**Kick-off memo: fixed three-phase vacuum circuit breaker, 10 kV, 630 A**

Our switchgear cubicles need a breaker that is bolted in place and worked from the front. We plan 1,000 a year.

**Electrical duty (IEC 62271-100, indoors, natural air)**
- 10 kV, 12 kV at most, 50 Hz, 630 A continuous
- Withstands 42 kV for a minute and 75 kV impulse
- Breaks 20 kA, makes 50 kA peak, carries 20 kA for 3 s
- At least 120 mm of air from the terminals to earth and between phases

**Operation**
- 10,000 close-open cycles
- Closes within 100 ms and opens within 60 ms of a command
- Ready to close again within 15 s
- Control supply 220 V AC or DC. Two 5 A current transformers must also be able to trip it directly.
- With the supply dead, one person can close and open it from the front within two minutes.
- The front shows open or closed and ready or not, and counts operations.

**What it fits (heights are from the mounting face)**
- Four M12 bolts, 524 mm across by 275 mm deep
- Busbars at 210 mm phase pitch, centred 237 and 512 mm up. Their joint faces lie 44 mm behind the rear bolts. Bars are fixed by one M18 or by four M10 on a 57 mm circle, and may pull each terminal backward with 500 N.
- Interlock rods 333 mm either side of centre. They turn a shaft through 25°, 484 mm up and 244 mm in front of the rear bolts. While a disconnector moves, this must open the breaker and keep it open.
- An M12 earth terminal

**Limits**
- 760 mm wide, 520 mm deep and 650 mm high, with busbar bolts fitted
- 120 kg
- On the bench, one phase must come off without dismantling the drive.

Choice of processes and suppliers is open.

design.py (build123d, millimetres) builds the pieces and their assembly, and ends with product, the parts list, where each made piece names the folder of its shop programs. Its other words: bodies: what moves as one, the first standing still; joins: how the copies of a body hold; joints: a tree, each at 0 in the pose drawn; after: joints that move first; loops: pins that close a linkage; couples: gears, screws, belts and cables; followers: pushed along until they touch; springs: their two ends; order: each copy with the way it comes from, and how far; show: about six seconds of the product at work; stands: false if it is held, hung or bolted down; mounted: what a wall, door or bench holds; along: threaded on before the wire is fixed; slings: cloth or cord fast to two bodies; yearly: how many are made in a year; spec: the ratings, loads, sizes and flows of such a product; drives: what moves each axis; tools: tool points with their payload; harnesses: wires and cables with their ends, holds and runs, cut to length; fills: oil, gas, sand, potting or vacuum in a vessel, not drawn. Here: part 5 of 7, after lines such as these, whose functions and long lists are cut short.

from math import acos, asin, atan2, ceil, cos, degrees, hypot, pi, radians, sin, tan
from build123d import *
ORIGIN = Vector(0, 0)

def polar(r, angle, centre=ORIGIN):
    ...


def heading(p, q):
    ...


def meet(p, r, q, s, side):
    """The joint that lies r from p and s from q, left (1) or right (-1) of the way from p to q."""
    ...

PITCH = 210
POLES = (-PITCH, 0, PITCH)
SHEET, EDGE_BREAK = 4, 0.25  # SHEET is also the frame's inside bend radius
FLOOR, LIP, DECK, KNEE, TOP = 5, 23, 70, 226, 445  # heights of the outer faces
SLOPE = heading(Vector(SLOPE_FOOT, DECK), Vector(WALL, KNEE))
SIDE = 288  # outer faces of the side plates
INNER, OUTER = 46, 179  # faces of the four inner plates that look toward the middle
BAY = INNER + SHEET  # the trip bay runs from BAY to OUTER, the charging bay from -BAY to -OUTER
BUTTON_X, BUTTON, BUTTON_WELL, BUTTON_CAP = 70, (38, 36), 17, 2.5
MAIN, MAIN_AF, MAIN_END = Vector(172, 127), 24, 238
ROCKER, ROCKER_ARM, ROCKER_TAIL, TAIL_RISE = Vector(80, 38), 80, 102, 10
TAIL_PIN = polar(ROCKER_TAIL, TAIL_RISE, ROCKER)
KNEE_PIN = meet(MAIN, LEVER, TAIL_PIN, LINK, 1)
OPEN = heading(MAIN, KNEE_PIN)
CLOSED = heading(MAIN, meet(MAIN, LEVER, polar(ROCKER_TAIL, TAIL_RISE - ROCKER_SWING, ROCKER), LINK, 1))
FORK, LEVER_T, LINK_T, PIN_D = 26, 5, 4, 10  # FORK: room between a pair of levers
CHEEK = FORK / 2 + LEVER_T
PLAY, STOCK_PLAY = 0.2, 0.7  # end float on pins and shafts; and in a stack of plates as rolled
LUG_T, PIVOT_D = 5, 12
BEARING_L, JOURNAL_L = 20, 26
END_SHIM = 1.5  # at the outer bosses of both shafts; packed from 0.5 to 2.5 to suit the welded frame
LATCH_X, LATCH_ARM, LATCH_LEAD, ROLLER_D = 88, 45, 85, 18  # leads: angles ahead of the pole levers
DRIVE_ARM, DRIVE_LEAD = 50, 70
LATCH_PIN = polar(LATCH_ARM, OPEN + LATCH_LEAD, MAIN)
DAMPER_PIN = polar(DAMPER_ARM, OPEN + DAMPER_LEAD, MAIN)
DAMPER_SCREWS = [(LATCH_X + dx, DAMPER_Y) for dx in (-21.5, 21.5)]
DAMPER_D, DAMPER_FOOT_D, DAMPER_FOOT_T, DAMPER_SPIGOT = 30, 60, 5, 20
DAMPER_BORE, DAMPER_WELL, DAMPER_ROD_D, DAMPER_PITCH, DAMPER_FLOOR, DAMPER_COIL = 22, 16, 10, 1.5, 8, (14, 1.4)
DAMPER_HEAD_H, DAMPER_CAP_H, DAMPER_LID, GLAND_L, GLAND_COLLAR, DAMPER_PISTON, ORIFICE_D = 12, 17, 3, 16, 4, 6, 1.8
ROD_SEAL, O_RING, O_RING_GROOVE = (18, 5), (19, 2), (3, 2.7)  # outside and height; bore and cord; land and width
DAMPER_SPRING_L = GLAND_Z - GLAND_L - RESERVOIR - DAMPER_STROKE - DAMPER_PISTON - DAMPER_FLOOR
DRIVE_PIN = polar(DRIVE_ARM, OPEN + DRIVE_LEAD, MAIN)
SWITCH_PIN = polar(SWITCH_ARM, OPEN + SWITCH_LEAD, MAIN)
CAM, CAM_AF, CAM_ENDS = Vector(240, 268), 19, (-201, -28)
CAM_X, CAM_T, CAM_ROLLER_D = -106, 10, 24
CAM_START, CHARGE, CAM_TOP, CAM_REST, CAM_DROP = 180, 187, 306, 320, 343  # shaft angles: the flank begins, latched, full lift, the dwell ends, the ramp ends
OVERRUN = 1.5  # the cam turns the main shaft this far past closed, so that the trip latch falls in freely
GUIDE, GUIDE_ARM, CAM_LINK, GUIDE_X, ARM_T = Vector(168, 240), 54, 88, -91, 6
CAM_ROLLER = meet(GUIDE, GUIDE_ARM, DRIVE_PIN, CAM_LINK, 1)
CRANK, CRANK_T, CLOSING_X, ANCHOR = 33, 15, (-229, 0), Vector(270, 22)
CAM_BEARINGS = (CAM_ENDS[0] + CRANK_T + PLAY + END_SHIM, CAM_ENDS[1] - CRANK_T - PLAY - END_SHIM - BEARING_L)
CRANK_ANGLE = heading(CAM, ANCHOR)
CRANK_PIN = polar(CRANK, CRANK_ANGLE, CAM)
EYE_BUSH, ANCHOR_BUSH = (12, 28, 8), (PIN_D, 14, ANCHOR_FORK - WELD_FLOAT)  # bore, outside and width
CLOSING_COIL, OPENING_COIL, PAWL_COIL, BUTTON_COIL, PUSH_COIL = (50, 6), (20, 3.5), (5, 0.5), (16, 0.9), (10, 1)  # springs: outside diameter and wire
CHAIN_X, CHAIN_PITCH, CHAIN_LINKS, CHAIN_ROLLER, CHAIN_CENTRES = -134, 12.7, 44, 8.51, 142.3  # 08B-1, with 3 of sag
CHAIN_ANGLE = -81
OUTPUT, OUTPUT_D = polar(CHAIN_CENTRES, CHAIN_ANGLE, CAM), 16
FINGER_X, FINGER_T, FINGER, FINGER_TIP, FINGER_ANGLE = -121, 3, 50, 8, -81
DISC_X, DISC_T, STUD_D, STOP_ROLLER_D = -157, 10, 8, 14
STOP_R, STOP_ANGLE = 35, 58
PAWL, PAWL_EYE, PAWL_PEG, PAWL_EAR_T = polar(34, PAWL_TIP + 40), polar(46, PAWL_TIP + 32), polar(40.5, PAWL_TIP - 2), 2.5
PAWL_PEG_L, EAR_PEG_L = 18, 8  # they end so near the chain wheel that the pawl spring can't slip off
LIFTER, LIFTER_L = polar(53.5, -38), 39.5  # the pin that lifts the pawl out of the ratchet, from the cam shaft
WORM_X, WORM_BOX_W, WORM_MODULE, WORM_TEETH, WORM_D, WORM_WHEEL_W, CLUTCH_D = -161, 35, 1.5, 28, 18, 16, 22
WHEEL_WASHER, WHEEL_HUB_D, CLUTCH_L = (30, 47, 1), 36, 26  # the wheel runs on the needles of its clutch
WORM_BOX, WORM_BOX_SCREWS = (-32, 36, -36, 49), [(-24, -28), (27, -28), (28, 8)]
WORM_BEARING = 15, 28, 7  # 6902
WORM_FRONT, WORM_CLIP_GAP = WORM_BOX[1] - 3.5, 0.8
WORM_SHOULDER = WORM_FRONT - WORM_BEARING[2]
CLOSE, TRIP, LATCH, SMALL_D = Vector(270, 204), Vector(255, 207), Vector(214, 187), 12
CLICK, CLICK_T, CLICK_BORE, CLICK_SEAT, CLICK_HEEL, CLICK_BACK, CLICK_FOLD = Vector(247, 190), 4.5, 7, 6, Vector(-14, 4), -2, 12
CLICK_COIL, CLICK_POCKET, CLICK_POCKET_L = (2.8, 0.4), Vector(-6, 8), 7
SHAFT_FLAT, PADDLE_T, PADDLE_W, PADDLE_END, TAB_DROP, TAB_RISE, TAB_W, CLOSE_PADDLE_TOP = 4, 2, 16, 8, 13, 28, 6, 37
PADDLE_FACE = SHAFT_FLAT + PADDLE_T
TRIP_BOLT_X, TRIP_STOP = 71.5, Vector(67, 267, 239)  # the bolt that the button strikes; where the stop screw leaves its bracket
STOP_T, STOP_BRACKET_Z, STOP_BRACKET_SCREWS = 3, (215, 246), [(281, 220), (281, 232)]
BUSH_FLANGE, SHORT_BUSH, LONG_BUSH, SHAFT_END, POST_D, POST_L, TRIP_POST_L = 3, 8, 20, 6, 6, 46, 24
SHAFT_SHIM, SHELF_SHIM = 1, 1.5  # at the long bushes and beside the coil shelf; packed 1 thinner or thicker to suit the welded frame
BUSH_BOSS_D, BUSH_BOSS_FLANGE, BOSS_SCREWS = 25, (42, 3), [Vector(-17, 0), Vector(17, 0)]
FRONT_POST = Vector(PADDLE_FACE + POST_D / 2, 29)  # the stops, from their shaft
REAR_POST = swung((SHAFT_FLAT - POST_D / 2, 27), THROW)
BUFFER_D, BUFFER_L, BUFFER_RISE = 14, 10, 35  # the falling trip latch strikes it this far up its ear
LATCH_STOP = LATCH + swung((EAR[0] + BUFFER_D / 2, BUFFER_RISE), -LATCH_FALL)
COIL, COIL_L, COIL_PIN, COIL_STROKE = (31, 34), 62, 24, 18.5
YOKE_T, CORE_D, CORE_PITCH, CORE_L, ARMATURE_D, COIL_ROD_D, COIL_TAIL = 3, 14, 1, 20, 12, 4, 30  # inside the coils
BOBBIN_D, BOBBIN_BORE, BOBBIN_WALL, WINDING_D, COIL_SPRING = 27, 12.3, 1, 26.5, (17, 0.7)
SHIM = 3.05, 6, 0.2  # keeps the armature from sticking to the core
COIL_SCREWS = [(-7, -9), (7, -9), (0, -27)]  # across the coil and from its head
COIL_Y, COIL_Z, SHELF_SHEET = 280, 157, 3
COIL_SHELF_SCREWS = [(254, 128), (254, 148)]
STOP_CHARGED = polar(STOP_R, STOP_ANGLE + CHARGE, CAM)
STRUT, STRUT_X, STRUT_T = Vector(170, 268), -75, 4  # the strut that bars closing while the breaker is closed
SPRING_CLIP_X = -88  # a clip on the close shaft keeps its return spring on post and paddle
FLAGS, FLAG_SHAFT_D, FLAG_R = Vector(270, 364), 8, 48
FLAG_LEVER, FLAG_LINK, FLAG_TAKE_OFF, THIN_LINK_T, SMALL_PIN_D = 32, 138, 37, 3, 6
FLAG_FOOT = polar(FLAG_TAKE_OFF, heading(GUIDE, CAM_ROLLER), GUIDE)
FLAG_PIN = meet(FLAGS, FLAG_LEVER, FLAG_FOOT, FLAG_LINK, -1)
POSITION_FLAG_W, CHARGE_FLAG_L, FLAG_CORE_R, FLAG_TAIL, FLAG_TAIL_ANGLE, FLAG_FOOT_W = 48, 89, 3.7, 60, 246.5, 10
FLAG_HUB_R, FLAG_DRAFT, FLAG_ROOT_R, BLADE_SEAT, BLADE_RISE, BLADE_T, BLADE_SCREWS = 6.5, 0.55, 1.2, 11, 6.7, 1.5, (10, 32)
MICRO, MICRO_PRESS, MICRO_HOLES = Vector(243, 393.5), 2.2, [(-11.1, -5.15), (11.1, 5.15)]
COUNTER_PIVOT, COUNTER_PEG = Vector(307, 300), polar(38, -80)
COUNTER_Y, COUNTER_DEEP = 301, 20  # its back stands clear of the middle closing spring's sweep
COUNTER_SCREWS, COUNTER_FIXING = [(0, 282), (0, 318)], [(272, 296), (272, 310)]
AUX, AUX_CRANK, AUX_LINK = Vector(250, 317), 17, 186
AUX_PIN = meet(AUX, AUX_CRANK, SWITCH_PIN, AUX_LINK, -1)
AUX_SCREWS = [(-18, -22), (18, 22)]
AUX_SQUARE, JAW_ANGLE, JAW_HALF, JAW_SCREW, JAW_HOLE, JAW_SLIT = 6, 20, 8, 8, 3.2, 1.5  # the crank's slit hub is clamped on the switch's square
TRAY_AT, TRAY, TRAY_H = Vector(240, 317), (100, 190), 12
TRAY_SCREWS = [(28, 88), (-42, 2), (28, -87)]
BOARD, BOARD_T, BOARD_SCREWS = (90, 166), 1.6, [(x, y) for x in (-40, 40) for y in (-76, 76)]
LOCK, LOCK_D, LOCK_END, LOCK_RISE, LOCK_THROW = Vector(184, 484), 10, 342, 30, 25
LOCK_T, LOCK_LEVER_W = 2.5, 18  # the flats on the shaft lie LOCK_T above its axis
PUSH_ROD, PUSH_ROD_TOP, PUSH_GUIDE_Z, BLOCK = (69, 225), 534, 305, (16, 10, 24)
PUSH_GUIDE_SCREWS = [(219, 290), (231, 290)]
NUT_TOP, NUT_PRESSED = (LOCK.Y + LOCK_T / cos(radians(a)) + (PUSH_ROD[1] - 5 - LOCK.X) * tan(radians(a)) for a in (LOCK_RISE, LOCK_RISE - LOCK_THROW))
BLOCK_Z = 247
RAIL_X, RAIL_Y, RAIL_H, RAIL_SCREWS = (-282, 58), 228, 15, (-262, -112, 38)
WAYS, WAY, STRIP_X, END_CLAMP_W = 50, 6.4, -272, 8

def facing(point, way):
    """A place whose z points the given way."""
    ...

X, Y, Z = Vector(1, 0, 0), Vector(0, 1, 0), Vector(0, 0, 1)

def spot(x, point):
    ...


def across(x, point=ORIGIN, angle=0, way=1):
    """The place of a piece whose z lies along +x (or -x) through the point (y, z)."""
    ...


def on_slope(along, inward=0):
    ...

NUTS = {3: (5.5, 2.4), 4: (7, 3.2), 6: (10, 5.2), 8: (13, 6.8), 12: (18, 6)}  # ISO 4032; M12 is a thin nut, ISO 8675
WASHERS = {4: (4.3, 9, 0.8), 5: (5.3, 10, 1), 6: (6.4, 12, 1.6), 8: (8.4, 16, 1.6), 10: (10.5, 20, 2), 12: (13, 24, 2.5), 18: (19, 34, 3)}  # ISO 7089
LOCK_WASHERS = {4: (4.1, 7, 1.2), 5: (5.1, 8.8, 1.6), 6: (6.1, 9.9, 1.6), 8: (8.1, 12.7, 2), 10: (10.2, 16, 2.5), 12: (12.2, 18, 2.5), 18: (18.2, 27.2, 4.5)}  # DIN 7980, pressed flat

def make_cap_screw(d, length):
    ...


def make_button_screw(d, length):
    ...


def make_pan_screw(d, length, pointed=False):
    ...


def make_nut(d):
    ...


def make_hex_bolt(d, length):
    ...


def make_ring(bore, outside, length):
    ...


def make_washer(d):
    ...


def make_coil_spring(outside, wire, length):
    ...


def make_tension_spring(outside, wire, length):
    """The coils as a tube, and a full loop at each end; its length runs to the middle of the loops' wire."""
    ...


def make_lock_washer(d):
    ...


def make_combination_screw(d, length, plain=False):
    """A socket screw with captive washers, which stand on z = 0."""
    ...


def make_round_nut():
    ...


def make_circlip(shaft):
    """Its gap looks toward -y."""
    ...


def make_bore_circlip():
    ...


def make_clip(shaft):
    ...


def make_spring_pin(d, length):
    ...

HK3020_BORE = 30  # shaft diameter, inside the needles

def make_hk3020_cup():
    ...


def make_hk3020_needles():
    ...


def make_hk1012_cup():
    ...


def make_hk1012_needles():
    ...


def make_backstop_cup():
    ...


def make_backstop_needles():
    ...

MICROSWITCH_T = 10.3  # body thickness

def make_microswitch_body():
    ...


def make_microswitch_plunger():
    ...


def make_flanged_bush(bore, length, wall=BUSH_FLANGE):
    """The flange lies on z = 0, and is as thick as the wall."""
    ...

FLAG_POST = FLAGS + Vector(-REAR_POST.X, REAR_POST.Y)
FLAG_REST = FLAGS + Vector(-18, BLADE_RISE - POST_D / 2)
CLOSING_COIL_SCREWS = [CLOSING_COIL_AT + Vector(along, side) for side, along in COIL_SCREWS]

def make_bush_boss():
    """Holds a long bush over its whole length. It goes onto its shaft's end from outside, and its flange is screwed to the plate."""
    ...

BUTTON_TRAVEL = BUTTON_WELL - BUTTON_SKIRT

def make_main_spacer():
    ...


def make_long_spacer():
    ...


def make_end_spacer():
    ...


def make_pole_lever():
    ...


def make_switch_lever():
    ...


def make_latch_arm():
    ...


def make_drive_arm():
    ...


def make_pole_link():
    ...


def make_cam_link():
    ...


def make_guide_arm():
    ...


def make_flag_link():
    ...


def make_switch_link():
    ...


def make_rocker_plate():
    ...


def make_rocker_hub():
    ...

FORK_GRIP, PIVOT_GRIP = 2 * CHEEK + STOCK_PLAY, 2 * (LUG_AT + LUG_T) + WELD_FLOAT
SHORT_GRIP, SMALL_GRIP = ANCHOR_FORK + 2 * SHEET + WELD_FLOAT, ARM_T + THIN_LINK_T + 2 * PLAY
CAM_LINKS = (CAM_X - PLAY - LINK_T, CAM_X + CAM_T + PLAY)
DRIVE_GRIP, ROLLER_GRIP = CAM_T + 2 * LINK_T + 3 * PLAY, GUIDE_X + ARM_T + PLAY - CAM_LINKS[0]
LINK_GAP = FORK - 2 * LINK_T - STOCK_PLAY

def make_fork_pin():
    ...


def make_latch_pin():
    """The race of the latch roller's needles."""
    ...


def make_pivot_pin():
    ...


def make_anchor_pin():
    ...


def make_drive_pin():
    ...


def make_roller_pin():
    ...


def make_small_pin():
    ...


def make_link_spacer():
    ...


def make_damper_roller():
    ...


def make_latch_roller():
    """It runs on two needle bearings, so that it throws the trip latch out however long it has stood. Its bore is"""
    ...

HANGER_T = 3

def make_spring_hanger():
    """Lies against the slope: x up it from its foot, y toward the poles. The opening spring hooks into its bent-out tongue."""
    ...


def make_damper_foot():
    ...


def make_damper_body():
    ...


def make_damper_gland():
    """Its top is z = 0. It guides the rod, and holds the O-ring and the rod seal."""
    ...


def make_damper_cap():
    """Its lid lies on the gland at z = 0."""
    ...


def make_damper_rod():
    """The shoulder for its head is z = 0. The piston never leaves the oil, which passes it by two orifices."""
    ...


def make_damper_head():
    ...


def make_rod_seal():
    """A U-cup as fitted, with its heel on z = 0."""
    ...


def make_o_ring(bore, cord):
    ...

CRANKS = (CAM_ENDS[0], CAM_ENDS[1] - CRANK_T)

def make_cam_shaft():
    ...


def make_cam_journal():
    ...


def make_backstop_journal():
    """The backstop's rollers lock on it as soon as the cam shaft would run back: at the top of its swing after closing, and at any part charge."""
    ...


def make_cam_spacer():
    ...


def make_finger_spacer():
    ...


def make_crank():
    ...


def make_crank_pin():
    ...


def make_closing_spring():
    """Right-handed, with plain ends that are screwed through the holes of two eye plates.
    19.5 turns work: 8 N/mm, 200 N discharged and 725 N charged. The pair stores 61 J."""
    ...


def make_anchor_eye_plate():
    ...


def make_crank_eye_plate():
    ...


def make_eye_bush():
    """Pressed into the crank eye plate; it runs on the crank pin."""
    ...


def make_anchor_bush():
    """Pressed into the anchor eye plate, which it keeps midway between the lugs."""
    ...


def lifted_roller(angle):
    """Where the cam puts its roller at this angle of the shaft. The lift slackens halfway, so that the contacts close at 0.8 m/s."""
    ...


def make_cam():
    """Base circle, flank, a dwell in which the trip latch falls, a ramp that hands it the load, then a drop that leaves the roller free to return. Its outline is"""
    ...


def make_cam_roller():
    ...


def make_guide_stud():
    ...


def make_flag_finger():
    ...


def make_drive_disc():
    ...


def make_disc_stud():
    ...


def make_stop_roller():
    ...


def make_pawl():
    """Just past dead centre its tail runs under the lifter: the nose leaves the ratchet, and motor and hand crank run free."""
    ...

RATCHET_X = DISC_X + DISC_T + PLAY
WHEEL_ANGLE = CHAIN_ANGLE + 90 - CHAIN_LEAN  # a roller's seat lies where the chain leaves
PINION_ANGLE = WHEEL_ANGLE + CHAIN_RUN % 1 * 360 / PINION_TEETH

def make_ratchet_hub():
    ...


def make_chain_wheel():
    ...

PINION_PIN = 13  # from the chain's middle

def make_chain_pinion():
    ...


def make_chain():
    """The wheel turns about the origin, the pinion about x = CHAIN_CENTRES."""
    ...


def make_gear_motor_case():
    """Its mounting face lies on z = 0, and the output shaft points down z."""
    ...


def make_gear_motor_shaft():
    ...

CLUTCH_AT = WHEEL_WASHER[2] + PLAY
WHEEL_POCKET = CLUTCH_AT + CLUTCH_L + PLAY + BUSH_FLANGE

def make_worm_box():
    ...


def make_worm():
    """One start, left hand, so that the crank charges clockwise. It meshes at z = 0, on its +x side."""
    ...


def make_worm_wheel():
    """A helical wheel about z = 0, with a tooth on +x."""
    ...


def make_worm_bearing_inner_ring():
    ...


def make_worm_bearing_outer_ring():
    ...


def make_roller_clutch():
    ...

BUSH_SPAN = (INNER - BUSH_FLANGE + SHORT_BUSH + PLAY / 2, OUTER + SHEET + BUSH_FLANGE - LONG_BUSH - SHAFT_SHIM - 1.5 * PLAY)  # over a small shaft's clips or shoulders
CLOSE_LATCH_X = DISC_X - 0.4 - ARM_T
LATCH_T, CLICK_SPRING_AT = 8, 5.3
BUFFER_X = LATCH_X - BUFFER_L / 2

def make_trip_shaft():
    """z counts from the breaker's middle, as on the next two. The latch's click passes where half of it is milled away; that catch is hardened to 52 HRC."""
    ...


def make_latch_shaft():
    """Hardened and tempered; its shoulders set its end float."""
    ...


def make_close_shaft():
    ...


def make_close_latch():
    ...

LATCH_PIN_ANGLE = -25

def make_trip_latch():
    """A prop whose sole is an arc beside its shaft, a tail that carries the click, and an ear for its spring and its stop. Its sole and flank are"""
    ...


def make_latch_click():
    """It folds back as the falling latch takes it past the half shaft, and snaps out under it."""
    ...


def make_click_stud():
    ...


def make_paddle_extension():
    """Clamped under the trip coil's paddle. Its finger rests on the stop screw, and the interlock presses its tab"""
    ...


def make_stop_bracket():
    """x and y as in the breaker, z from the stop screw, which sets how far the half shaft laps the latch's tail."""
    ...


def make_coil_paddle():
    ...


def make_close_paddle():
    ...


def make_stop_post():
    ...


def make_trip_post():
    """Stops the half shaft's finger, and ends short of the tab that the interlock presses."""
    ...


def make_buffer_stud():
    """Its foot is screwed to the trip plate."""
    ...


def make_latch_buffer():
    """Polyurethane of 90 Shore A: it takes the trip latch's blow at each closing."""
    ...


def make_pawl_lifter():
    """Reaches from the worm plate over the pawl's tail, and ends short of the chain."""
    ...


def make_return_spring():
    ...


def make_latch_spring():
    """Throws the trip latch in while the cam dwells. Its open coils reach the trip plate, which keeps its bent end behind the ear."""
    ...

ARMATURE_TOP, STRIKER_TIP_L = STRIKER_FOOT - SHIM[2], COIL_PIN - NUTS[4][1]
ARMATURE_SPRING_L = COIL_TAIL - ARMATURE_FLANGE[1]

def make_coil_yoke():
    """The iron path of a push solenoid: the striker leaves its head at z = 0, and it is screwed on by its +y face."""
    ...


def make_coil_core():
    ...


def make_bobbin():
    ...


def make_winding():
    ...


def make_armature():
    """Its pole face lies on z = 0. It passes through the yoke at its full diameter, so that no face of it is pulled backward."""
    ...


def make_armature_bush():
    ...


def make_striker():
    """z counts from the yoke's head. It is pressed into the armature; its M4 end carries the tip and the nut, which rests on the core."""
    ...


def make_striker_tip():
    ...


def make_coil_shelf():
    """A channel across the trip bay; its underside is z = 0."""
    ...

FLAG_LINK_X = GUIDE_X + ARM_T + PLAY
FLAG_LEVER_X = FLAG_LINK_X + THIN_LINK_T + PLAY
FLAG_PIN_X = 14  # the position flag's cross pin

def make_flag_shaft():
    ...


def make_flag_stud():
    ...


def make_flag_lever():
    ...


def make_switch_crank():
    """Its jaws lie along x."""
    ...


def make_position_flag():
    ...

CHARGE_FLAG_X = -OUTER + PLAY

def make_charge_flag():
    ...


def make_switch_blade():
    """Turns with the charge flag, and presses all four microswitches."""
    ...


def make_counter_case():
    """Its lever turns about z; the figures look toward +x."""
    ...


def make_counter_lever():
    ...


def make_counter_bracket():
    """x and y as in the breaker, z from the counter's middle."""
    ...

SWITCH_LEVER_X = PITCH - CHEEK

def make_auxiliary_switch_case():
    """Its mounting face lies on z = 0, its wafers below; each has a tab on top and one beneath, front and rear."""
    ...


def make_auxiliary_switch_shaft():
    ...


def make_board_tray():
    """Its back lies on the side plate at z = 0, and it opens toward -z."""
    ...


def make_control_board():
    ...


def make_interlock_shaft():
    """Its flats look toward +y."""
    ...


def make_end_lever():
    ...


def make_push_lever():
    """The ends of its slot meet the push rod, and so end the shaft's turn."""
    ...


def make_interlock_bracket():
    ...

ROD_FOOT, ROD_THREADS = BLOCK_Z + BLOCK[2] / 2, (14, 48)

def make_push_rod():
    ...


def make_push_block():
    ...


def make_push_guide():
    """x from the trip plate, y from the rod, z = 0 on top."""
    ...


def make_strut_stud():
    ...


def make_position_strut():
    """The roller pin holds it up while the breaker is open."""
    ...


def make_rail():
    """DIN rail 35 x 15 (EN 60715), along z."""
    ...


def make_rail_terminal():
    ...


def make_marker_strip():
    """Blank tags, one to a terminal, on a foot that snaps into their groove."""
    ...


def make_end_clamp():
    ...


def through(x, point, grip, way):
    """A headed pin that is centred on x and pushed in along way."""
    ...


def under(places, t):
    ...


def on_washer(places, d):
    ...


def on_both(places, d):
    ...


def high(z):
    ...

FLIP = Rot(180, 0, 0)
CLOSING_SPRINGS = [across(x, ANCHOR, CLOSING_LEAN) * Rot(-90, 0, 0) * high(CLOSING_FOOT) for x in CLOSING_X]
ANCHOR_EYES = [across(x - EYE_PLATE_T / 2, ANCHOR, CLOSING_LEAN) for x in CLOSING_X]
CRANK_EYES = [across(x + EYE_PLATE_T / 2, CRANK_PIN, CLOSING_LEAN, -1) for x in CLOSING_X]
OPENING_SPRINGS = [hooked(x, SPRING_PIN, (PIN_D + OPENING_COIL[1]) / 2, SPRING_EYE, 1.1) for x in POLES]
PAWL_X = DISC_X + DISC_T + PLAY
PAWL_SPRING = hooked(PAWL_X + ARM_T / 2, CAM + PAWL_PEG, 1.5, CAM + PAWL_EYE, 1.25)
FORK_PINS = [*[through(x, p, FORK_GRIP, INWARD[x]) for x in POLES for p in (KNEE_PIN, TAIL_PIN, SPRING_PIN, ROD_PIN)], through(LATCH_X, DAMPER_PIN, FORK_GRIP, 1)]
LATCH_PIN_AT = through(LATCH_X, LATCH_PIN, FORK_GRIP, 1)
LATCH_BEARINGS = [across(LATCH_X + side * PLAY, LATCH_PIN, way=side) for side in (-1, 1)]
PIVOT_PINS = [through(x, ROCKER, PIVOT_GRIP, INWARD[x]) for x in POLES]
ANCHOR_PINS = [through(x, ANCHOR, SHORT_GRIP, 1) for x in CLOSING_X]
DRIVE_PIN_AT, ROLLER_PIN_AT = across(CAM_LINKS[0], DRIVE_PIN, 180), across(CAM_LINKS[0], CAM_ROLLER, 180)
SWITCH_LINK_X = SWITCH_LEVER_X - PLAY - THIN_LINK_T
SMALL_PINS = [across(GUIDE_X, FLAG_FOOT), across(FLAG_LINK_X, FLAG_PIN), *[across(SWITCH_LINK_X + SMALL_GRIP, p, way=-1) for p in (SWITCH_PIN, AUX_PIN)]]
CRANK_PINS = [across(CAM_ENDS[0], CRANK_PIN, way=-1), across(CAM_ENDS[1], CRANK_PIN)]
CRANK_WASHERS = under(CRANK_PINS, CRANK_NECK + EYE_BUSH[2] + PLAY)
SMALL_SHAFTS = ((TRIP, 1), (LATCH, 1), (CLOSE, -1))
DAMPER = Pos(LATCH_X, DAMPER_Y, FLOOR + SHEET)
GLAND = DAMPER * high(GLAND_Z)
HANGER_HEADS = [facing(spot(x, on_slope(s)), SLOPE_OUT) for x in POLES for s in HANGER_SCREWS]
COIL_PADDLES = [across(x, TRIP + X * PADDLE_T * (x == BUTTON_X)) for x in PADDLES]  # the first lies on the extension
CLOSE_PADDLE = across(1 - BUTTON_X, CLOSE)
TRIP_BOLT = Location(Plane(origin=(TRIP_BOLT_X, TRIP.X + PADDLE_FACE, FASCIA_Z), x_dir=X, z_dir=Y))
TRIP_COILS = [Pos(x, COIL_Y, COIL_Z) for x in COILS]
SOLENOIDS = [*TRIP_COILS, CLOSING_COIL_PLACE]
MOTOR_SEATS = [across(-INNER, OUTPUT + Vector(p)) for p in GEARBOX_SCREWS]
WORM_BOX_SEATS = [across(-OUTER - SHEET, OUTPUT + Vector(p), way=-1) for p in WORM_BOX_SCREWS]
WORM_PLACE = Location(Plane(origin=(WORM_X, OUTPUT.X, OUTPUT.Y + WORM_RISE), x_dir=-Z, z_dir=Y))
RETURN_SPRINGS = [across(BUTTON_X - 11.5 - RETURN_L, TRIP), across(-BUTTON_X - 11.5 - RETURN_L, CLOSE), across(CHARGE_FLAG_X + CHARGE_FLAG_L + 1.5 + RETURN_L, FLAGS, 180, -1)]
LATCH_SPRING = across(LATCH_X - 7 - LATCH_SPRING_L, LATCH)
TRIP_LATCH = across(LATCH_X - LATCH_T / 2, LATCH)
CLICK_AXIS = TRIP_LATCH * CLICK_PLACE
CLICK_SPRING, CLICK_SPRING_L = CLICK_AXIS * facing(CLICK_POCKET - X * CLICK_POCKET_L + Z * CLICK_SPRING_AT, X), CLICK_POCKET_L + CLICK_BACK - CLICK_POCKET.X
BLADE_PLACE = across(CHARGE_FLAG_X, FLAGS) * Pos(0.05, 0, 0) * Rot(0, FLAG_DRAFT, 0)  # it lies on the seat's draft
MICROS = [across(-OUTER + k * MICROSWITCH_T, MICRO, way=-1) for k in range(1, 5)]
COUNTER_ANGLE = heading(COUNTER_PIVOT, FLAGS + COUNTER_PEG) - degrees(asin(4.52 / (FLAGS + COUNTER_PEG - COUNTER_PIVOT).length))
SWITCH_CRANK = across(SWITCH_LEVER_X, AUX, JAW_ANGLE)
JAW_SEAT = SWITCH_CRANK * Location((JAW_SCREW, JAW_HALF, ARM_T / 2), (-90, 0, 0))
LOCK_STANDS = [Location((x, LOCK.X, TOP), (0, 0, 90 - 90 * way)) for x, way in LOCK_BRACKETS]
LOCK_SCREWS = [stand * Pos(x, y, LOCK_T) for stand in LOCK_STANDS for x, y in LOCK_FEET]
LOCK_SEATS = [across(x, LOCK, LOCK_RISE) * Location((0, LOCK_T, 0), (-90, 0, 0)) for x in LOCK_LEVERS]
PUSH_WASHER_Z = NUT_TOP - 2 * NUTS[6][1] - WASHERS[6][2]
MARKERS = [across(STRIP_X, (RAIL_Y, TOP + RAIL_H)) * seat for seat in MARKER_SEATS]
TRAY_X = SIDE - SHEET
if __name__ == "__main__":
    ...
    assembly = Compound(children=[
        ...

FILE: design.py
        *[across(x, MAIN) for x in (*[x - FORK / 2 for x in (*POLES, LATCH_X)], CAM_X + CAM_T, -CHEEK - FORK, CHEEK)] * make_main_spacer(),  # Main spacer
        *[across(CAM_X, MAIN, way=-1), across(LATCH_X + CHEEK, MAIN)] * make_long_spacer(),  # Long spacer
        *[across(side * (PITCH + CHEEK), MAIN, way=side) for side in (-1, 1)] * make_end_spacer(),  # End spacer
        *[across(side * MAIN_END, MAIN, way=side) for side in (-1, 1)] * make_round_nut(),  # Shaft nut
        *[across(x + dx, MAIN, OPEN) for x in POLES for dx in (-CHEEK, FORK / 2) if x + dx != SWITCH_LEVER_X] * make_pole_lever(),  # Pole lever
        across(SWITCH_LEVER_X, MAIN, OPEN) * make_switch_lever(),  # Switch lever-1
        *[across(LATCH_X + dx, MAIN, OPEN) for dx in (-CHEEK, FORK / 2)] * make_latch_arm(),  # Latch arm
        across(LATCH_X - FORK / 2 + PLAY, LATCH_PIN) * make_latch_roller(),  # Latch roller-1
        *LATCH_BEARINGS * make_hk1012_cup(),  # Latch bearing cup
        *LATCH_BEARINGS * make_hk1012_needles(),  # Latch bearing needles
        LATCH_PIN_AT * make_latch_pin(),  # Latch pin-1
        across(LATCH_X - FORK / 2 + PLAY, DAMPER_PIN) * make_damper_roller(),  # Damper roller-1
        across(CAM_X, MAIN, OPEN) * make_drive_arm(),  # Drive arm-1
        *[across(x + dx, KNEE_PIN, heading(KNEE_PIN, TAIL_PIN)) for x in POLES for dx in (-LINK_GAP / 2 - LINK_T, LINK_GAP / 2)] * make_pole_link(),  # Pole link
        *[across(x - LINK_GAP / 2, p) for x in POLES for p in (KNEE_PIN, TAIL_PIN)] * make_link_spacer(),  # Link spacer
        *[across(x + dx, ROCKER) for x in POLES for dx in (-CHEEK, FORK / 2)] * make_rocker_plate(),  # Rocker plate
        *[across(x, ROCKER) for x in POLES] * make_rocker_hub(),  # Rocker hub
        *FORK_PINS * make_fork_pin(),  # Fork pin
        *under([*FORK_PINS, LATCH_PIN_AT], FORK_GRIP) * make_clip(PIN_D),  # Fork clip
        *PIVOT_PINS * make_pivot_pin(),  # Pivot pin
        *under(PIVOT_PINS, PIVOT_GRIP) * make_clip(PIVOT_D),  # Pivot clip
        *[s[0] for s in OPENING_SPRINGS] * make_tension_spring(*OPENING_COIL, OPENING_SPRINGS[0][1]),  # Opening spring
        *[across(x, on_slope(0), SLOPE) for x in POLES] * make_spring_hanger(),  # Spring hanger
        *HANGER_HEADS * make_washer(8),  # Hanger washer
        *on_washer(HANGER_HEADS, 8) * make_lock_washer(8),  # Hanger lock washer

        *on_both(HANGER_HEADS, 8) * make_cap_screw(8, 20),  # Hanger screw
        *[head * high(-SHEET - HANGER_T) * FLIP for head in HANGER_HEADS] * make_nut(8),  # Hanger nut
        DAMPER * make_damper_foot(),  # Damper foot-1
        DAMPER * make_damper_body(),  # Damper body-1
        DAMPER * high(DAMPER_FLOOR) * make_coil_spring(*DAMPER_COIL, DAMPER_SPRING_L),  # Damper spring-1
        GLAND * make_damper_gland(),  # Damper gland-1
        GLAND * high(O_RING_GROOVE[0] + O_RING_GROOVE[1] / 2 - GLAND_L) * make_o_ring(*O_RING),  # Gland O-ring-1
        GLAND * FLIP * make_rod_seal(),  # Rod seal-1
        GLAND * make_damper_cap(),  # Damper cap-1
        GLAND * high(DAMPER_LID) * make_damper_rod(),  # Damper rod-1
        GLAND * high(DAMPER_LID) * make_damper_head(),  # Damper head-1
        *[Pos(x, y, FLOOR + SHEET + DAMPER_FOOT_T) for x, y in DAMPER_SCREWS] * make_cap_screw(6, 10),  # Damper screw

        across(CAM_ENDS[0], CAM, CRANK_ANGLE) * make_cam_shaft(),  # Cam shaft-1
        across(CAM_BEARINGS[0], CAM) * make_backstop_cup(),  # Backstop cup-1
        across(CAM_BEARINGS[0], CAM) * make_backstop_needles(),  # Backstop needles-1
        across(CRANKS[0] + CRANK_T, CAM, CRANK_ANGLE) * make_backstop_journal(),  # Backstop journal-1
        across(CAM_BEARINGS[1], CAM) * make_hk3020_cup(),  # Cam bearing cup-1
        across(CAM_BEARINGS[1], CAM) * make_hk3020_needles(),  # Cam bearing needles-1
        *[across(x, CAM, CRANK_ANGLE) for x in (CRANKS[1] - JOURNAL_L, DISC_X + DISC_T)] * make_cam_journal(),  # Cam journal
        *[across(x, CAM) for x in (CAM_BEARINGS[0] - END_SHIM, CAM_BEARINGS[1] + BEARING_L)] * make_ring(HK3020_BORE + 0.1, 42, END_SHIM),  # Cam shim
        across(CAM_X + CAM_T, CAM) * make_cam_spacer(),  # Cam spacer-1
        across(CAM_X, CAM) * make_cam(),  # Cam-1
        across(FINGER_X + FINGER_T, CAM) * make_finger_spacer(),  # Finger spacer-1
        across(FINGER_X, CAM) * make_flag_finger(),  # Flag finger-1
        across(DISC_X, CAM) * make_drive_disc(),  # Drive disc-1
        *[across(DISC_X, polar(STOP_R, STOP_ANGLE, CAM), way=-1), across(DISC_X + DISC_T, CAM + PAWL)] * make_disc_stud(),  # Disc stud
        across(DISC_X - PLAY, polar(STOP_R, STOP_ANGLE, CAM), way=-1) * make_stop_roller(),  # Stop roller-1
        across(PAWL_X, CAM + PAWL) * make_pawl(),  # Pawl-1
        across(DISC_X + PAWL_PEG_L / 2, CAM + PAWL_PEG) * make_spring_pin(2.5, PAWL_PEG_L),  # Pawl peg-1
        across(PAWL_X + EAR_PEG_L / 2, CAM + PAWL_EYE) * make_spring_pin(2, EAR_PEG_L),  # Ear peg-1
        PAWL_SPRING[0] * make_tension_spring(*PAWL_COIL, PAWL_SPRING[1]),  # Pawl spring-1
        across(-OUTER - SHEET, CAM + LIFTER) * make_pawl_lifter(),  # Pawl lifter-1
        across(RATCHET_X, CAM, WHEEL_ANGLE) * make_ratchet_hub(),  # Ratchet hub-1
        across(CHAIN_X, CAM, WHEEL_ANGLE) * make_chain_wheel(),  # Chain wheel-1
        *[across(x, CAM, CRANK_ANGLE) for x in CRANKS] * make_crank(),  # Crank
        *[across(x + CRANK_T / 2, CAM, CRANK_ANGLE) * Rot(90, 0, 0) for x in CRANKS] * make_spring_pin(6, 40),  # Crank cross pin
        *CRANK_PINS * make_crank_pin(),  # Crank pin
        *[through(x, CRANK_PIN, EYE_BUSH[2], 1) for x in CLOSING_X] * make_eye_bush(),  # Eye bush
        *CRANK_WASHERS * make_washer(8),  # Crank washer
        *under(CRANK_WASHERS, WASHERS[8][2]) * make_nut(8),  # Crank nut
        *CRANK_EYES * make_crank_eye_plate(),  # Crank eye plate
        *CLOSING_SPRINGS * make_closing_spring(),  # Closing spring
        *ANCHOR_EYES * make_anchor_eye_plate(),  # Anchor eye plate
        *[through(x, ANCHOR, ANCHOR_BUSH[2], 1) for x in CLOSING_X] * make_anchor_bush(),  # Anchor bush
        *ANCHOR_PINS * make_anchor_pin(),  # Anchor pin
        *under(ANCHOR_PINS, SHORT_GRIP) * make_clip(PIN_D),  # Anchor clip
        across(-BAY, GUIDE, way=-1) * make_guide_stud(),  # Guide stud-1
        across(-INNER, GUIDE) * make_nut(8),  # Guide nut-1
        across(GUIDE_X, GUIDE, heading(GUIDE, CAM_ROLLER)) * make_guide_arm(),  # Guide arm-1
        *[across(x, CAM_ROLLER, heading(CAM_ROLLER, DRIVE_PIN)) for x in CAM_LINKS] * make_cam_link(),  # Cam link
        across(CAM_X, CAM_ROLLER) * make_cam_roller(),  # Cam roller-1
        ROLLER_PIN_AT * make_roller_pin(),  # Roller pin-1
        DRIVE_PIN_AT * make_drive_pin(),  # Drive pin-1
        *[ROLLER_PIN_AT * high(ROLLER_GRIP), DRIVE_PIN_AT * high(DRIVE_GRIP), across(GUIDE_X - PLAY / 2, GUIDE, way=-1)] * make_clip(PIN_D),  # Link clip

        across(CHAIN_X, CAM, CHAIN_ANGLE) * make_chain(),  # Chain-1
        across(CHAIN_X, OUTPUT, PINION_ANGLE) * make_chain_pinion(),  # Chain pinion-1
        across(CHAIN_X + PINION_PIN, OUTPUT, PINION_ANGLE) * Rot(0, 90, 0) * make_spring_pin(5, 28),  # Pinion cross pin-1
        across(-BAY, OUTPUT) * make_gear_motor_case(),  # Gear motor case-1
        across(-BAY, OUTPUT, PINION_ANGLE) * make_gear_motor_shaft(),  # Gear motor shaft-1
        *[*MOTOR_SEATS, *WORM_BOX_SEATS] * make_washer(6),  # Drive washer
        *on_washer(MOTOR_SEATS, 6) * make_cap_screw(6, 16),  # Motor screw
        across(-OUTER, OUTPUT) * make_worm_box(),  # Worm box-1
        *on_washer(WORM_BOX_SEATS, 6) * make_cap_screw(6, 16),  # Worm box screw
        across(WHEEL_POCKET - OUTER, OUTPUT, way=-1) * make_flanged_bush(OUTPUT_D, SHORT_BUSH),  # Output bush-1
        across(WORM_X, OUTPUT, 90) * make_worm_wheel(),  # Worm wheel-1
        across(CLUTCH_AT - OUTER, OUTPUT) * make_roller_clutch(),  # Roller clutch-1
        across(-OUTER, OUTPUT) * make_ring(*WHEEL_WASHER),  # Wheel washer-1
        WORM_PLACE * make_worm(),  # Worm-1
        WORM_PLACE * high(WORM_BOX[0] - WORM_CLIP_GAP) * FLIP * make_clip(PIN_D),  # Worm clip-1
        WORM_PLACE * high(WORM_SHOULDER) * make_worm_bearing_outer_ring(),  # Worm bearing outer ring-1
        WORM_PLACE * high(WORM_SHOULDER) * make_worm_bearing_inner_ring(),  # Worm bearing inner ring-1
        WORM_PLACE * high(WORM_FRONT) * make_circlip(WORM_BEARING[0]),  # Worm circlip-1
        WORM_PLACE * high(WORM_FRONT) * make_bore_circlip(),  # Bore circlip-1

        *[across(side * INNER, p, way=-side) for p, side in SMALL_SHAFTS] * make_flanged_bush(SMALL_D, SHORT_BUSH),  # Short bush
        *[across(side * (OUTER + SHEET + 2 * BUSH_FLANGE - LONG_BUSH), p, way=-side) for p, side in SMALL_SHAFTS] * make_flanged_bush(SMALL_D, LONG_BUSH),  # Long bush
        *[across(side * (OUTER + SHEET), p, way=-side) for p, side in SMALL_SHAFTS] * make_bush_boss(),  # Bush boss
        *[across(side * (OUTER + SHEET + BUSH_BOSS_FLANGE[1]), p + screw, way=side) for p, side in SMALL_SHAFTS for screw in BOSS_SCREWS] * make_button_screw(4, 8),  # Boss screw
        *[*[across(side * x, p, way=side * way) for p, side in SMALL_SHAFTS[::2] for x, way in zip(BUSH_SPAN, (1, -1))], across(SPRING_CLIP_X, CLOSE, way=-1)] * make_clip(SMALL_D),  # Shaft clip
        *[across(side * BUSH_SPAN[1], p, way=side) for p, side in SMALL_SHAFTS] * make_ring(SMALL_D, 18, SHAFT_SHIM),  # Shaft shim
        across(0, TRIP) * make_trip_shaft(),  # Trip shaft-1
        across(0, LATCH, LATCH_PIN_ANGLE) * make_latch_shaft(),  # Latch shaft-1
        across(0, CLOSE) * make_close_shaft(),  # Close shaft-1
        TRIP_LATCH * make_trip_latch(),  # Trip latch-1
        CLICK_AXIS * high(LATCH_T - CLICK_T + PLAY / 4) * make_latch_click(),  # Latch click-1
        CLICK_AXIS * high(LATCH_T + PLAY / 2) * FLIP * make_click_stud(),  # Click stud-1
        CLICK_SPRING * make_coil_spring(*CLICK_COIL, CLICK_SPRING_L),  # Click spring-1
        LATCH_SPRING * make_latch_spring(),  # Latch spring-1
        across(CLOSE_LATCH_X, CLOSE, heading(CLOSE, STOP_CHARGED)) * make_close_latch(),  # Close latch-1
        *[across(LATCH_X, LATCH, LATCH_PIN_ANGLE) * Rot(0, 90, 0), across(CLOSE_LATCH_X + ARM_T / 2, CLOSE, heading(CLOSE, STOP_CHARGED)) * Rot(90, 0, 0)] * make_spring_pin(3, 22),  # Latch cross pin
        across(BUTTON_X, TRIP) * make_paddle_extension(),  # Paddle extension-1
        TRIP_BOLT * make_hex_bolt(6, 10),  # Trip bolt-1
        TRIP_BOLT * high(-PADDLE_T) * FLIP * make_nut(6),  # Trip nut-1
        *COIL_PADDLES * make_coil_paddle(),  # Coil paddle
        CLOSE_PADDLE * make_close_paddle(),  # Close paddle-1
        *[place * facing(X * PADDLE_FACE, X) for place in (*COIL_PADDLES, CLOSE_PADDLE)] * make_combination_screw(4, 12, plain=True),  # Paddle screw
        high(TRIP_STOP.Z) * make_stop_bracket(),  # Stop bracket-1
        *[across(INNER, p, way=-1) for p in STOP_BRACKET_SCREWS] * make_cap_screw(4, 8),  # Stop bracket screw
        facing((TRIP_STOP.X, TRIP.X + PADDLE_FACE + 10, TRIP_STOP.Z), Y) * make_cap_screw(4, 10),  # Stop screw-1
        facing(TRIP_STOP, -Y) * make_nut(4),  # Stop nut-1
        *[across(INNER, LATCH + REAR_POST), *[across(-INNER, p, way=-1) for p in (CLOSE + FRONT_POST, CLOSE + REAR_POST, FLAG_POST)],
          across(-OUTER - SHEET, FLAG_REST)] * make_stop_post(),  # Stop post
        across(BAY, LATCH_STOP) * make_buffer_stud(),  # Buffer stud-1
        across(INNER, LATCH_STOP, way=-1) * make_combination_screw(6, 16),  # Buffer screw-1
        across(BUFFER_X, LATCH_STOP) * make_latch_buffer(),  # Latch buffer-1
        across(BUFFER_X + BUFFER_L + PLAY, LATCH_STOP) * make_clip(POST_D),  # Buffer clip-1
        across(INNER, TRIP + REAR_POST) * make_trip_post(),  # Trip post-1
        *RETURN_SPRINGS * make_return_spring(),  # Return spring
        high(COIL_Z - 39) * make_coil_shelf(),  # Coil shelf-1
        *[across(x, p, way=way) for x, way in ((INNER, -1), (OUTER + SHEET, 1)) for p in COIL_SHELF_SCREWS] * make_cap_screw(5, 10),  # Shelf screw
        *[across(OUTER - SHELF_SHIM, p) for p in COIL_SHELF_SCREWS] * make_ring(5.1, 10, SHELF_SHIM),  # Shelf shim
        *SOLENOIDS * make_coil_yoke(),  # Coil yoke
        *SOLENOIDS * make_coil_core(),  # Coil core
        *under(SOLENOIDS, -COIL_L / 2) * make_bobbin(),  # Bobbin
        *under(SOLENOIDS[::3], -COIL_L / 2) * make_winding(),  # Voltage winding
        *under(SOLENOIDS[1:3], -COIL_L / 2) * make_winding(),  # Current winding
        *under(SOLENOIDS, ARMATURE_TOP) * make_armature(),  # Armature
        *under(SOLENOIDS, ARMATURE_TOP) * make_ring(*SHIM),  # Residual shim
        *SOLENOIDS * make_striker(),  # Striker
        *under(SOLENOIDS, COIL_PIN - STRIKER_TIP_L - NUTS[4][1]) * make_nut(4),  # Striker nut
        *under(SOLENOIDS, COIL_PIN - STRIKER_TIP_L) * make_striker_tip(),  # Striker tip
        *under(SOLENOIDS, -COIL_L - COIL_TAIL) * make_coil_spring(*COIL_SPRING, ARMATURE_SPRING_L),  # Armature spring
        *under(SOLENOIDS, -COIL_L) * make_armature_bush(),  # Armature bush
        *[coil * high(-COIL_L - COIL_TAIL) * FLIP for coil in SOLENOIDS] * make_clip(ARMATURE_D),  # Armature clip
        *[coil * facing((x, COIL[1] / 2 + SHELF_SHEET, z), Y) for coil in TRIP_COILS for x, z in COIL_SCREWS] * make_pan_screw(4, 6),  # Coil screw
        *[across(-INNER, p) for p in CLOSING_COIL_SCREWS] * make_washer(4),  # Closing coil washer
        *[across(WASHERS[4][2] - INNER, p) for p in CLOSING_COIL_SCREWS] * make_pan_screw(4, 8),  # Closing coil screw

        across(0, FLAGS) * make_flag_shaft(),  # Flag shaft-1
        across(BAY, FLAGS) * make_flanged_bush(FLAG_SHAFT_D, 12, 2),  # Flag bush-1
        across(-OUTER, FLAGS) * make_flag_stud(),  # Flag stud-1
        across(-OUTER - SHEET, FLAGS, way=-1) * make_nut(6),  # Flag nut-1
        *[across(x, FLAGS, way=way) for x, way in ((-BAY - PLAY / 2, -1), (PLAY / 2 - INNER, 1), (CHARGE_FLAG_X + CHARGE_FLAG_L + PLAY, 1))] * make_clip(FLAG_SHAFT_D),  # Flag clip
        across(0, FLAGS) * make_position_flag(),  # Position flag-1
        across(CHARGE_FLAG_X, FLAGS) * make_charge_flag(),  # Charge flag-1
        BLADE_PLACE * make_switch_blade(),  # Switch blade-1
        *[BLADE_PLACE * facing((BLADE_SEAT + BLADE_T, 0, z), X) for z in BLADE_SCREWS] * make_pan_screw(2.2, 6.5, True),  # Blade screw
        across(FLAG_LEVER_X, FLAGS) * make_flag_lever(),  # Flag lever-1
        across(FLAG_LINK_X, FLAG_FOOT, heading(FLAG_FOOT, FLAG_PIN)) * make_flag_link(),  # Flag link-1
        *[place * Rot(90, 0, 0) for place in (across(FLAG_PIN_X, FLAGS), across(FLAG_LEVER_X + ARM_T / 2, FLAGS))] * make_spring_pin(2.5, 16),  # Small cross pin
        *SMALL_PINS * make_small_pin(),  # Small pin
        across(SWITCH_LEVER_X + LEVER_T, SWITCH_PIN) * make_ring(SMALL_PIN_D, 2 * SMALL_PIN_D, ARM_T - LEVER_T),  # Pin shim-1
        *under(SMALL_PINS, SMALL_GRIP) * make_clip(SMALL_PIN_D),  # Small clip
        *MICROS * make_microswitch_body(),  # Microswitch body
        *MICROS * make_microswitch_plunger(),  # Microswitch plunger
        *[across(-OUTER - SHEET, MICRO + Vector(p), way=-1) for p in MICRO_HOLES] * make_cap_screw(3, 50),  # Microswitch screw
        *[across(-OUTER + 4 * MICROSWITCH_T, MICRO + Vector(p)) for p in MICRO_HOLES] * make_nut(3),  # Microswitch nut
        high(COUNTER_PIVOT.Y) * make_counter_bracket(),  # Counter bracket-1
        across(0, COUNTER_PIVOT) * make_counter_case(),  # Counter case-1
        across(0, COUNTER_PIVOT, COUNTER_ANGLE) * make_counter_lever(),  # Counter lever-1
        *[facing((x, COUNTER_Y + 1.5, z), Y) for x, z in COUNTER_SCREWS] * make_pan_screw(3, 4),  # Counter screw
        *[*[across(INNER - 2, p, way=-1) for p in COUNTER_FIXING], *[across(BAY + 2, p) for p in PUSH_GUIDE_SCREWS]] * make_cap_screw(4, 6),  # Bracket screw
        across(OUTER, AUX) * make_auxiliary_switch_case(),  # Auxiliary switch case-1
        across(OUTER, AUX, JAW_ANGLE) * make_auxiliary_switch_shaft(),  # Auxiliary switch shaft-1
        *[across(OUTER + SHEET, AUX + Vector(p)) for p in AUX_SCREWS] * make_cap_screw(4, 12),  # Switch screw

        SWITCH_CRANK * make_switch_crank(),  # Switch crank-1
        JAW_SEAT * make_cap_screw(3, 20),  # Clamp screw-1
        JAW_SEAT * high(-2 * JAW_HALF) * FLIP * make_nut(3),  # Clamp nut-1
        across(SWITCH_LINK_X, SWITCH_PIN, heading(SWITCH_PIN, AUX_PIN)) * make_switch_link(),  # Switch link-1
        across(TRAY_X, TRAY_AT) * make_board_tray(),  # Board tray-1
        *[across(SIDE, TRAY_AT + Vector(p)) for p in TRAY_SCREWS] * make_pan_screw(3.5, 13, True),  # Tray screw
        across(TRAY_X - TRAY_H, TRAY_AT, 180, -1) * make_control_board(),  # Control board-1
        *[across(TRAY_X - TRAY_H - BOARD_T, TRAY_AT + Vector(p), way=-1) for p in BOARD_SCREWS] * make_pan_screw(2.9, 9.5, True),  # Board screw

        across(0, LOCK, LOCK_RISE) * make_interlock_shaft(),  # Interlock shaft-1
        *LOCK_STANDS * make_interlock_bracket(),  # Interlock bracket
        *LOCK_SCREWS * make_combination_screw(5, 12, plain=True),  # Interlock screw
        *LOCK_SEATS[:2] * make_end_lever(),  # End lever
        LOCK_SEATS[2] * make_push_lever(),  # Push lever-1
        *under(LOCK_SEATS, LOCK_T) * make_combination_screw(4, 16, plain=True),  # Lever screw
        Pos(*PUSH_ROD, ROD_FOOT) * make_push_rod(),  # Push rod-1
        Pos(*PUSH_ROD, BLOCK_Z) * make_push_block(),  # Push block-1
        Pos(*PUSH_ROD, PUSH_GUIDE_Z - 2) * FLIP * make_clip(6),  # Push clip-1
        *[Pos(*PUSH_ROD, NUT_TOP - k * NUTS[6][1]) for k in (2, 1)] * make_nut(6),  # Push nut
        Pos(*PUSH_ROD, PUSH_WASHER_Z) * make_washer(6),  # Push washer-1
        Pos(*PUSH_ROD, TOP) * make_coil_spring(*PUSH_COIL, PUSH_WASHER_Z - TOP),  # Push spring-1
        Pos(BAY, PUSH_ROD[1], PUSH_GUIDE_Z) * make_push_guide(),  # Push guide-1
        across(-BAY, STRUT, way=-1) * make_strut_stud(),  # Strut stud-1
        across(-INNER, STRUT) * make_nut(8),  # Strut nut-1
        across(STRUT_X, STRUT) * make_position_strut(),  # Position strut-1
        across(STRUT_X - PLAY, STRUT, -90, -1) * make_clip(PIN_D),  # Strut clip-1
        across(RAIL_X[0], (RAIL_Y, TOP)) * make_rail(),  # Rail-1
        *[Pos(x, RAIL_Y, TOP + 1.5) for x in RAIL_SCREWS] * make_pan_screw(5, 6),  # Rail screw
        *[across(STRIP_X + k * WAY, (RAIL_Y, TOP + RAIL_H)) for k in range(WAYS)] * make_rail_terminal(),  # Rail terminal
        *MARKERS * make_marker_strip(),  # Marker strip
        *[across(x, (RAIL_Y, TOP + RAIL_H)) for x in (STRIP_X - END_CLAMP_W, STRIP_X + WAYS * WAY)] * make_end_clamp(),  # End clamp
    ])


# ================================================================ product
GREY, ZINC, YELLOW, BLACK, EPOXY = "#c5cdd5 paint", "zinc steel", "brass", "blackened steel", "#7a1714 plastic"  # YELLOW: yellow-passivated zinc
MILD, TURNED, CASE, C45 = "mild steel S235", "free-cutting steel 11SMnPb30", "case-hardening steel 16MnCr5", "steel C45"
CONNECTOR = "flexible connector 630 A, flat copper braid 4 x 60 mm2 with pressed ferrules"
THREE = (1, 2, 3)


def made(material, finish, *names, **more):
    return {name: {"folder": name.lower().replace(" ", "_"), "material": material, "finish": finish, **more} for name in names}


def bought(what, *names, **more):
    return {name: {"bought": what, **more} for name in names}


def thread(male, d, pitch, mouths, depth):
    return [{"male": male, "d": d, "pitch": pitch, "from": Vector(p), "to": Vector(p) + depth} for p in mouths]


def lock_washers(d, grams, *names):
    what = "spring lock washer M{}, DIN 7980, square section, {} x {} x {}".format(d, *LOCK_WASHERS[d])
    return bought(what, *[f"{name} lock washer" for name in names], material="spring steel", finish=ZINC, grams=grams)


def combination_screw(name, d, pitch, length, grams, plain=False):
    shank = length - LOCK_WASHERS[d][2] - (WASHERS[d][2] if plain else 0)
    what = f"socket cap screw M{d} x {length}, 8.8, with captive {'spring and plain washers' if plain else 'spring washer'}, DIN 6900"
    return bought(what, name, material="steel", finish=ZINC, grams=grams, threads=thread(True, d, pitch, [ORIGIN], -Z * shank))


def needle_bearing(name, size, cup_grams, needle_grams, kind="needle bearing"):
    what = f"drawn cup {kind} {size}"
    return {**bought(what, f"{name} cup", material="case-hardened sheet steel", finish="bright steel", grams=cup_grams),
            **bought(what, f"{name} needles", material="bearing steel 100Cr6 needles in a steel cage", finish="bright steel", grams=needle_grams)}


def the(name, *numbers):
    return [f"{name}-{n}" for n in numbers]


def all_of(name, count):
    return the(name, *range(1, count + 1))


def share(name, pole, each):
    """The copies that belong to one pole."""
    return the(name, *range((pole - 1) * each + 1, pole * each + 1))


def joined(how, copies, *others):
    return [[a, b, how] for a in ([copies] if isinstance(copies, str) else copies) for b in others]


def paired(how, copies, others):
    return [[a, b, how] for a, b in zip(copies, others)]


def hinge(name, on, x, point, span=None, **more):
    return {"name": name, "type": "hinge", "on": on, "moves": name, "at": spot(x, point), "axis": X, **({"range": span} if span else {}), **more}


def slide(name, on, at, axis, span, **more):
    return {"name": name, "type": "slide", "on": on, "moves": name, "at": at, "axis": axis, "range": span, **more}


def put(copies, *path, **more):
    """A step of the assembly; path leads from the place outward."""
    step = {"put": [copies] if isinstance(copies, str) else copies, **more}
    return {**step, "path": path} if len(path) > 1 else {**step, "from": path[0].normalized(), "travel": path[0].length} if path else step


def each(copies, *path):
    return [put(copy, *path) for copy in copies]


def group(name, steps, *path, **more):
    return [{"group": name, "steps": steps}, put(f"@{name}", *path, **more)]


OUT = Y * 260  # through the open front
INTO_BUSH = X * (SHAFT_END + 0.5)
INNER_PLATES = ["Worm plate-1", "Motor plate-1", "Trip plate-1", "Switch plate-1"]
SIDE_PLATES = ["Spring side plate-1", "Board side plate-1"]
CAM_BOSSES = ["Backstop boss-1", "Cam boss-1"]
SOLENOID_NAMES = ("trip coil", "current coil 1", "current coil 2", "closing coil")
WINDINGS = ["Voltage winding-1", "Current winding-1", "Current winding-2", "Voltage winding-2"]
WORM_RINGS = ["Worm bearing outer ring-1", "Worm bearing inner ring-1"]
CAM_FREE = {"close button": BUTTON_TRAVEL, "main shaft": CLOSED - OVERRUN - OPEN}
LEVER_PAIRS = [the("Pole lever", 1, 2), the("Pole lever", 3, 4), ["Switch lever-1", "Pole lever-5"]]


def closing_stroke(angle):
    """The cam shaft at this angle, and the main shaft just ahead of it."""
    drive_pin = meet(MAIN, DRIVE_ARM, lifted_roller(angle + 2), CAM_LINK, -1)
    return {"chain wheel": CHARGE, "cam shaft": angle - CHARGE, "main shaft": min(heading(MAIN, drive_pin) - OPEN - DRIVE_LEAD, 0)}


def pole_bodies(k):
    knee, tail, spring, rod = range(4 * k - 3, 4 * k + 1)
    return {
        f"link {k}": [*share("Pole link", k, 2), *share("Link spacer", k, 2), *the("Fork pin", knee, tail), *the("Fork clip", knee, tail)],
        f"rocker {k}": [*share("Rocker plate", k, 2), f"Rocker hub-{k}", *the("Fork pin", spring, rod), *the("Fork clip", spring, rod)],
        f"rod {k}": [f"{name}-{k}" for name in ("Insulating rod", "Rod insert", "Rod eye", "Eye nut", "Spring cup", "Guide sleeve", "Contact spring")],
        f"contact {k}": [*[f"{name}-{k}" for name in ("Moving stem", "Rod plunger", "Plunger washer", "Stem clamp", "Pinch screw", "Pinch nut", "Contact")], f"End shield-{2 * k - 1}",
                         *share("Pinch washer", k, 2), f"Braid ferrule-{2 * k}", *share("Braid washer", 2 * k, 2), *share("Braid screw", 2 * k, 2)],
    }
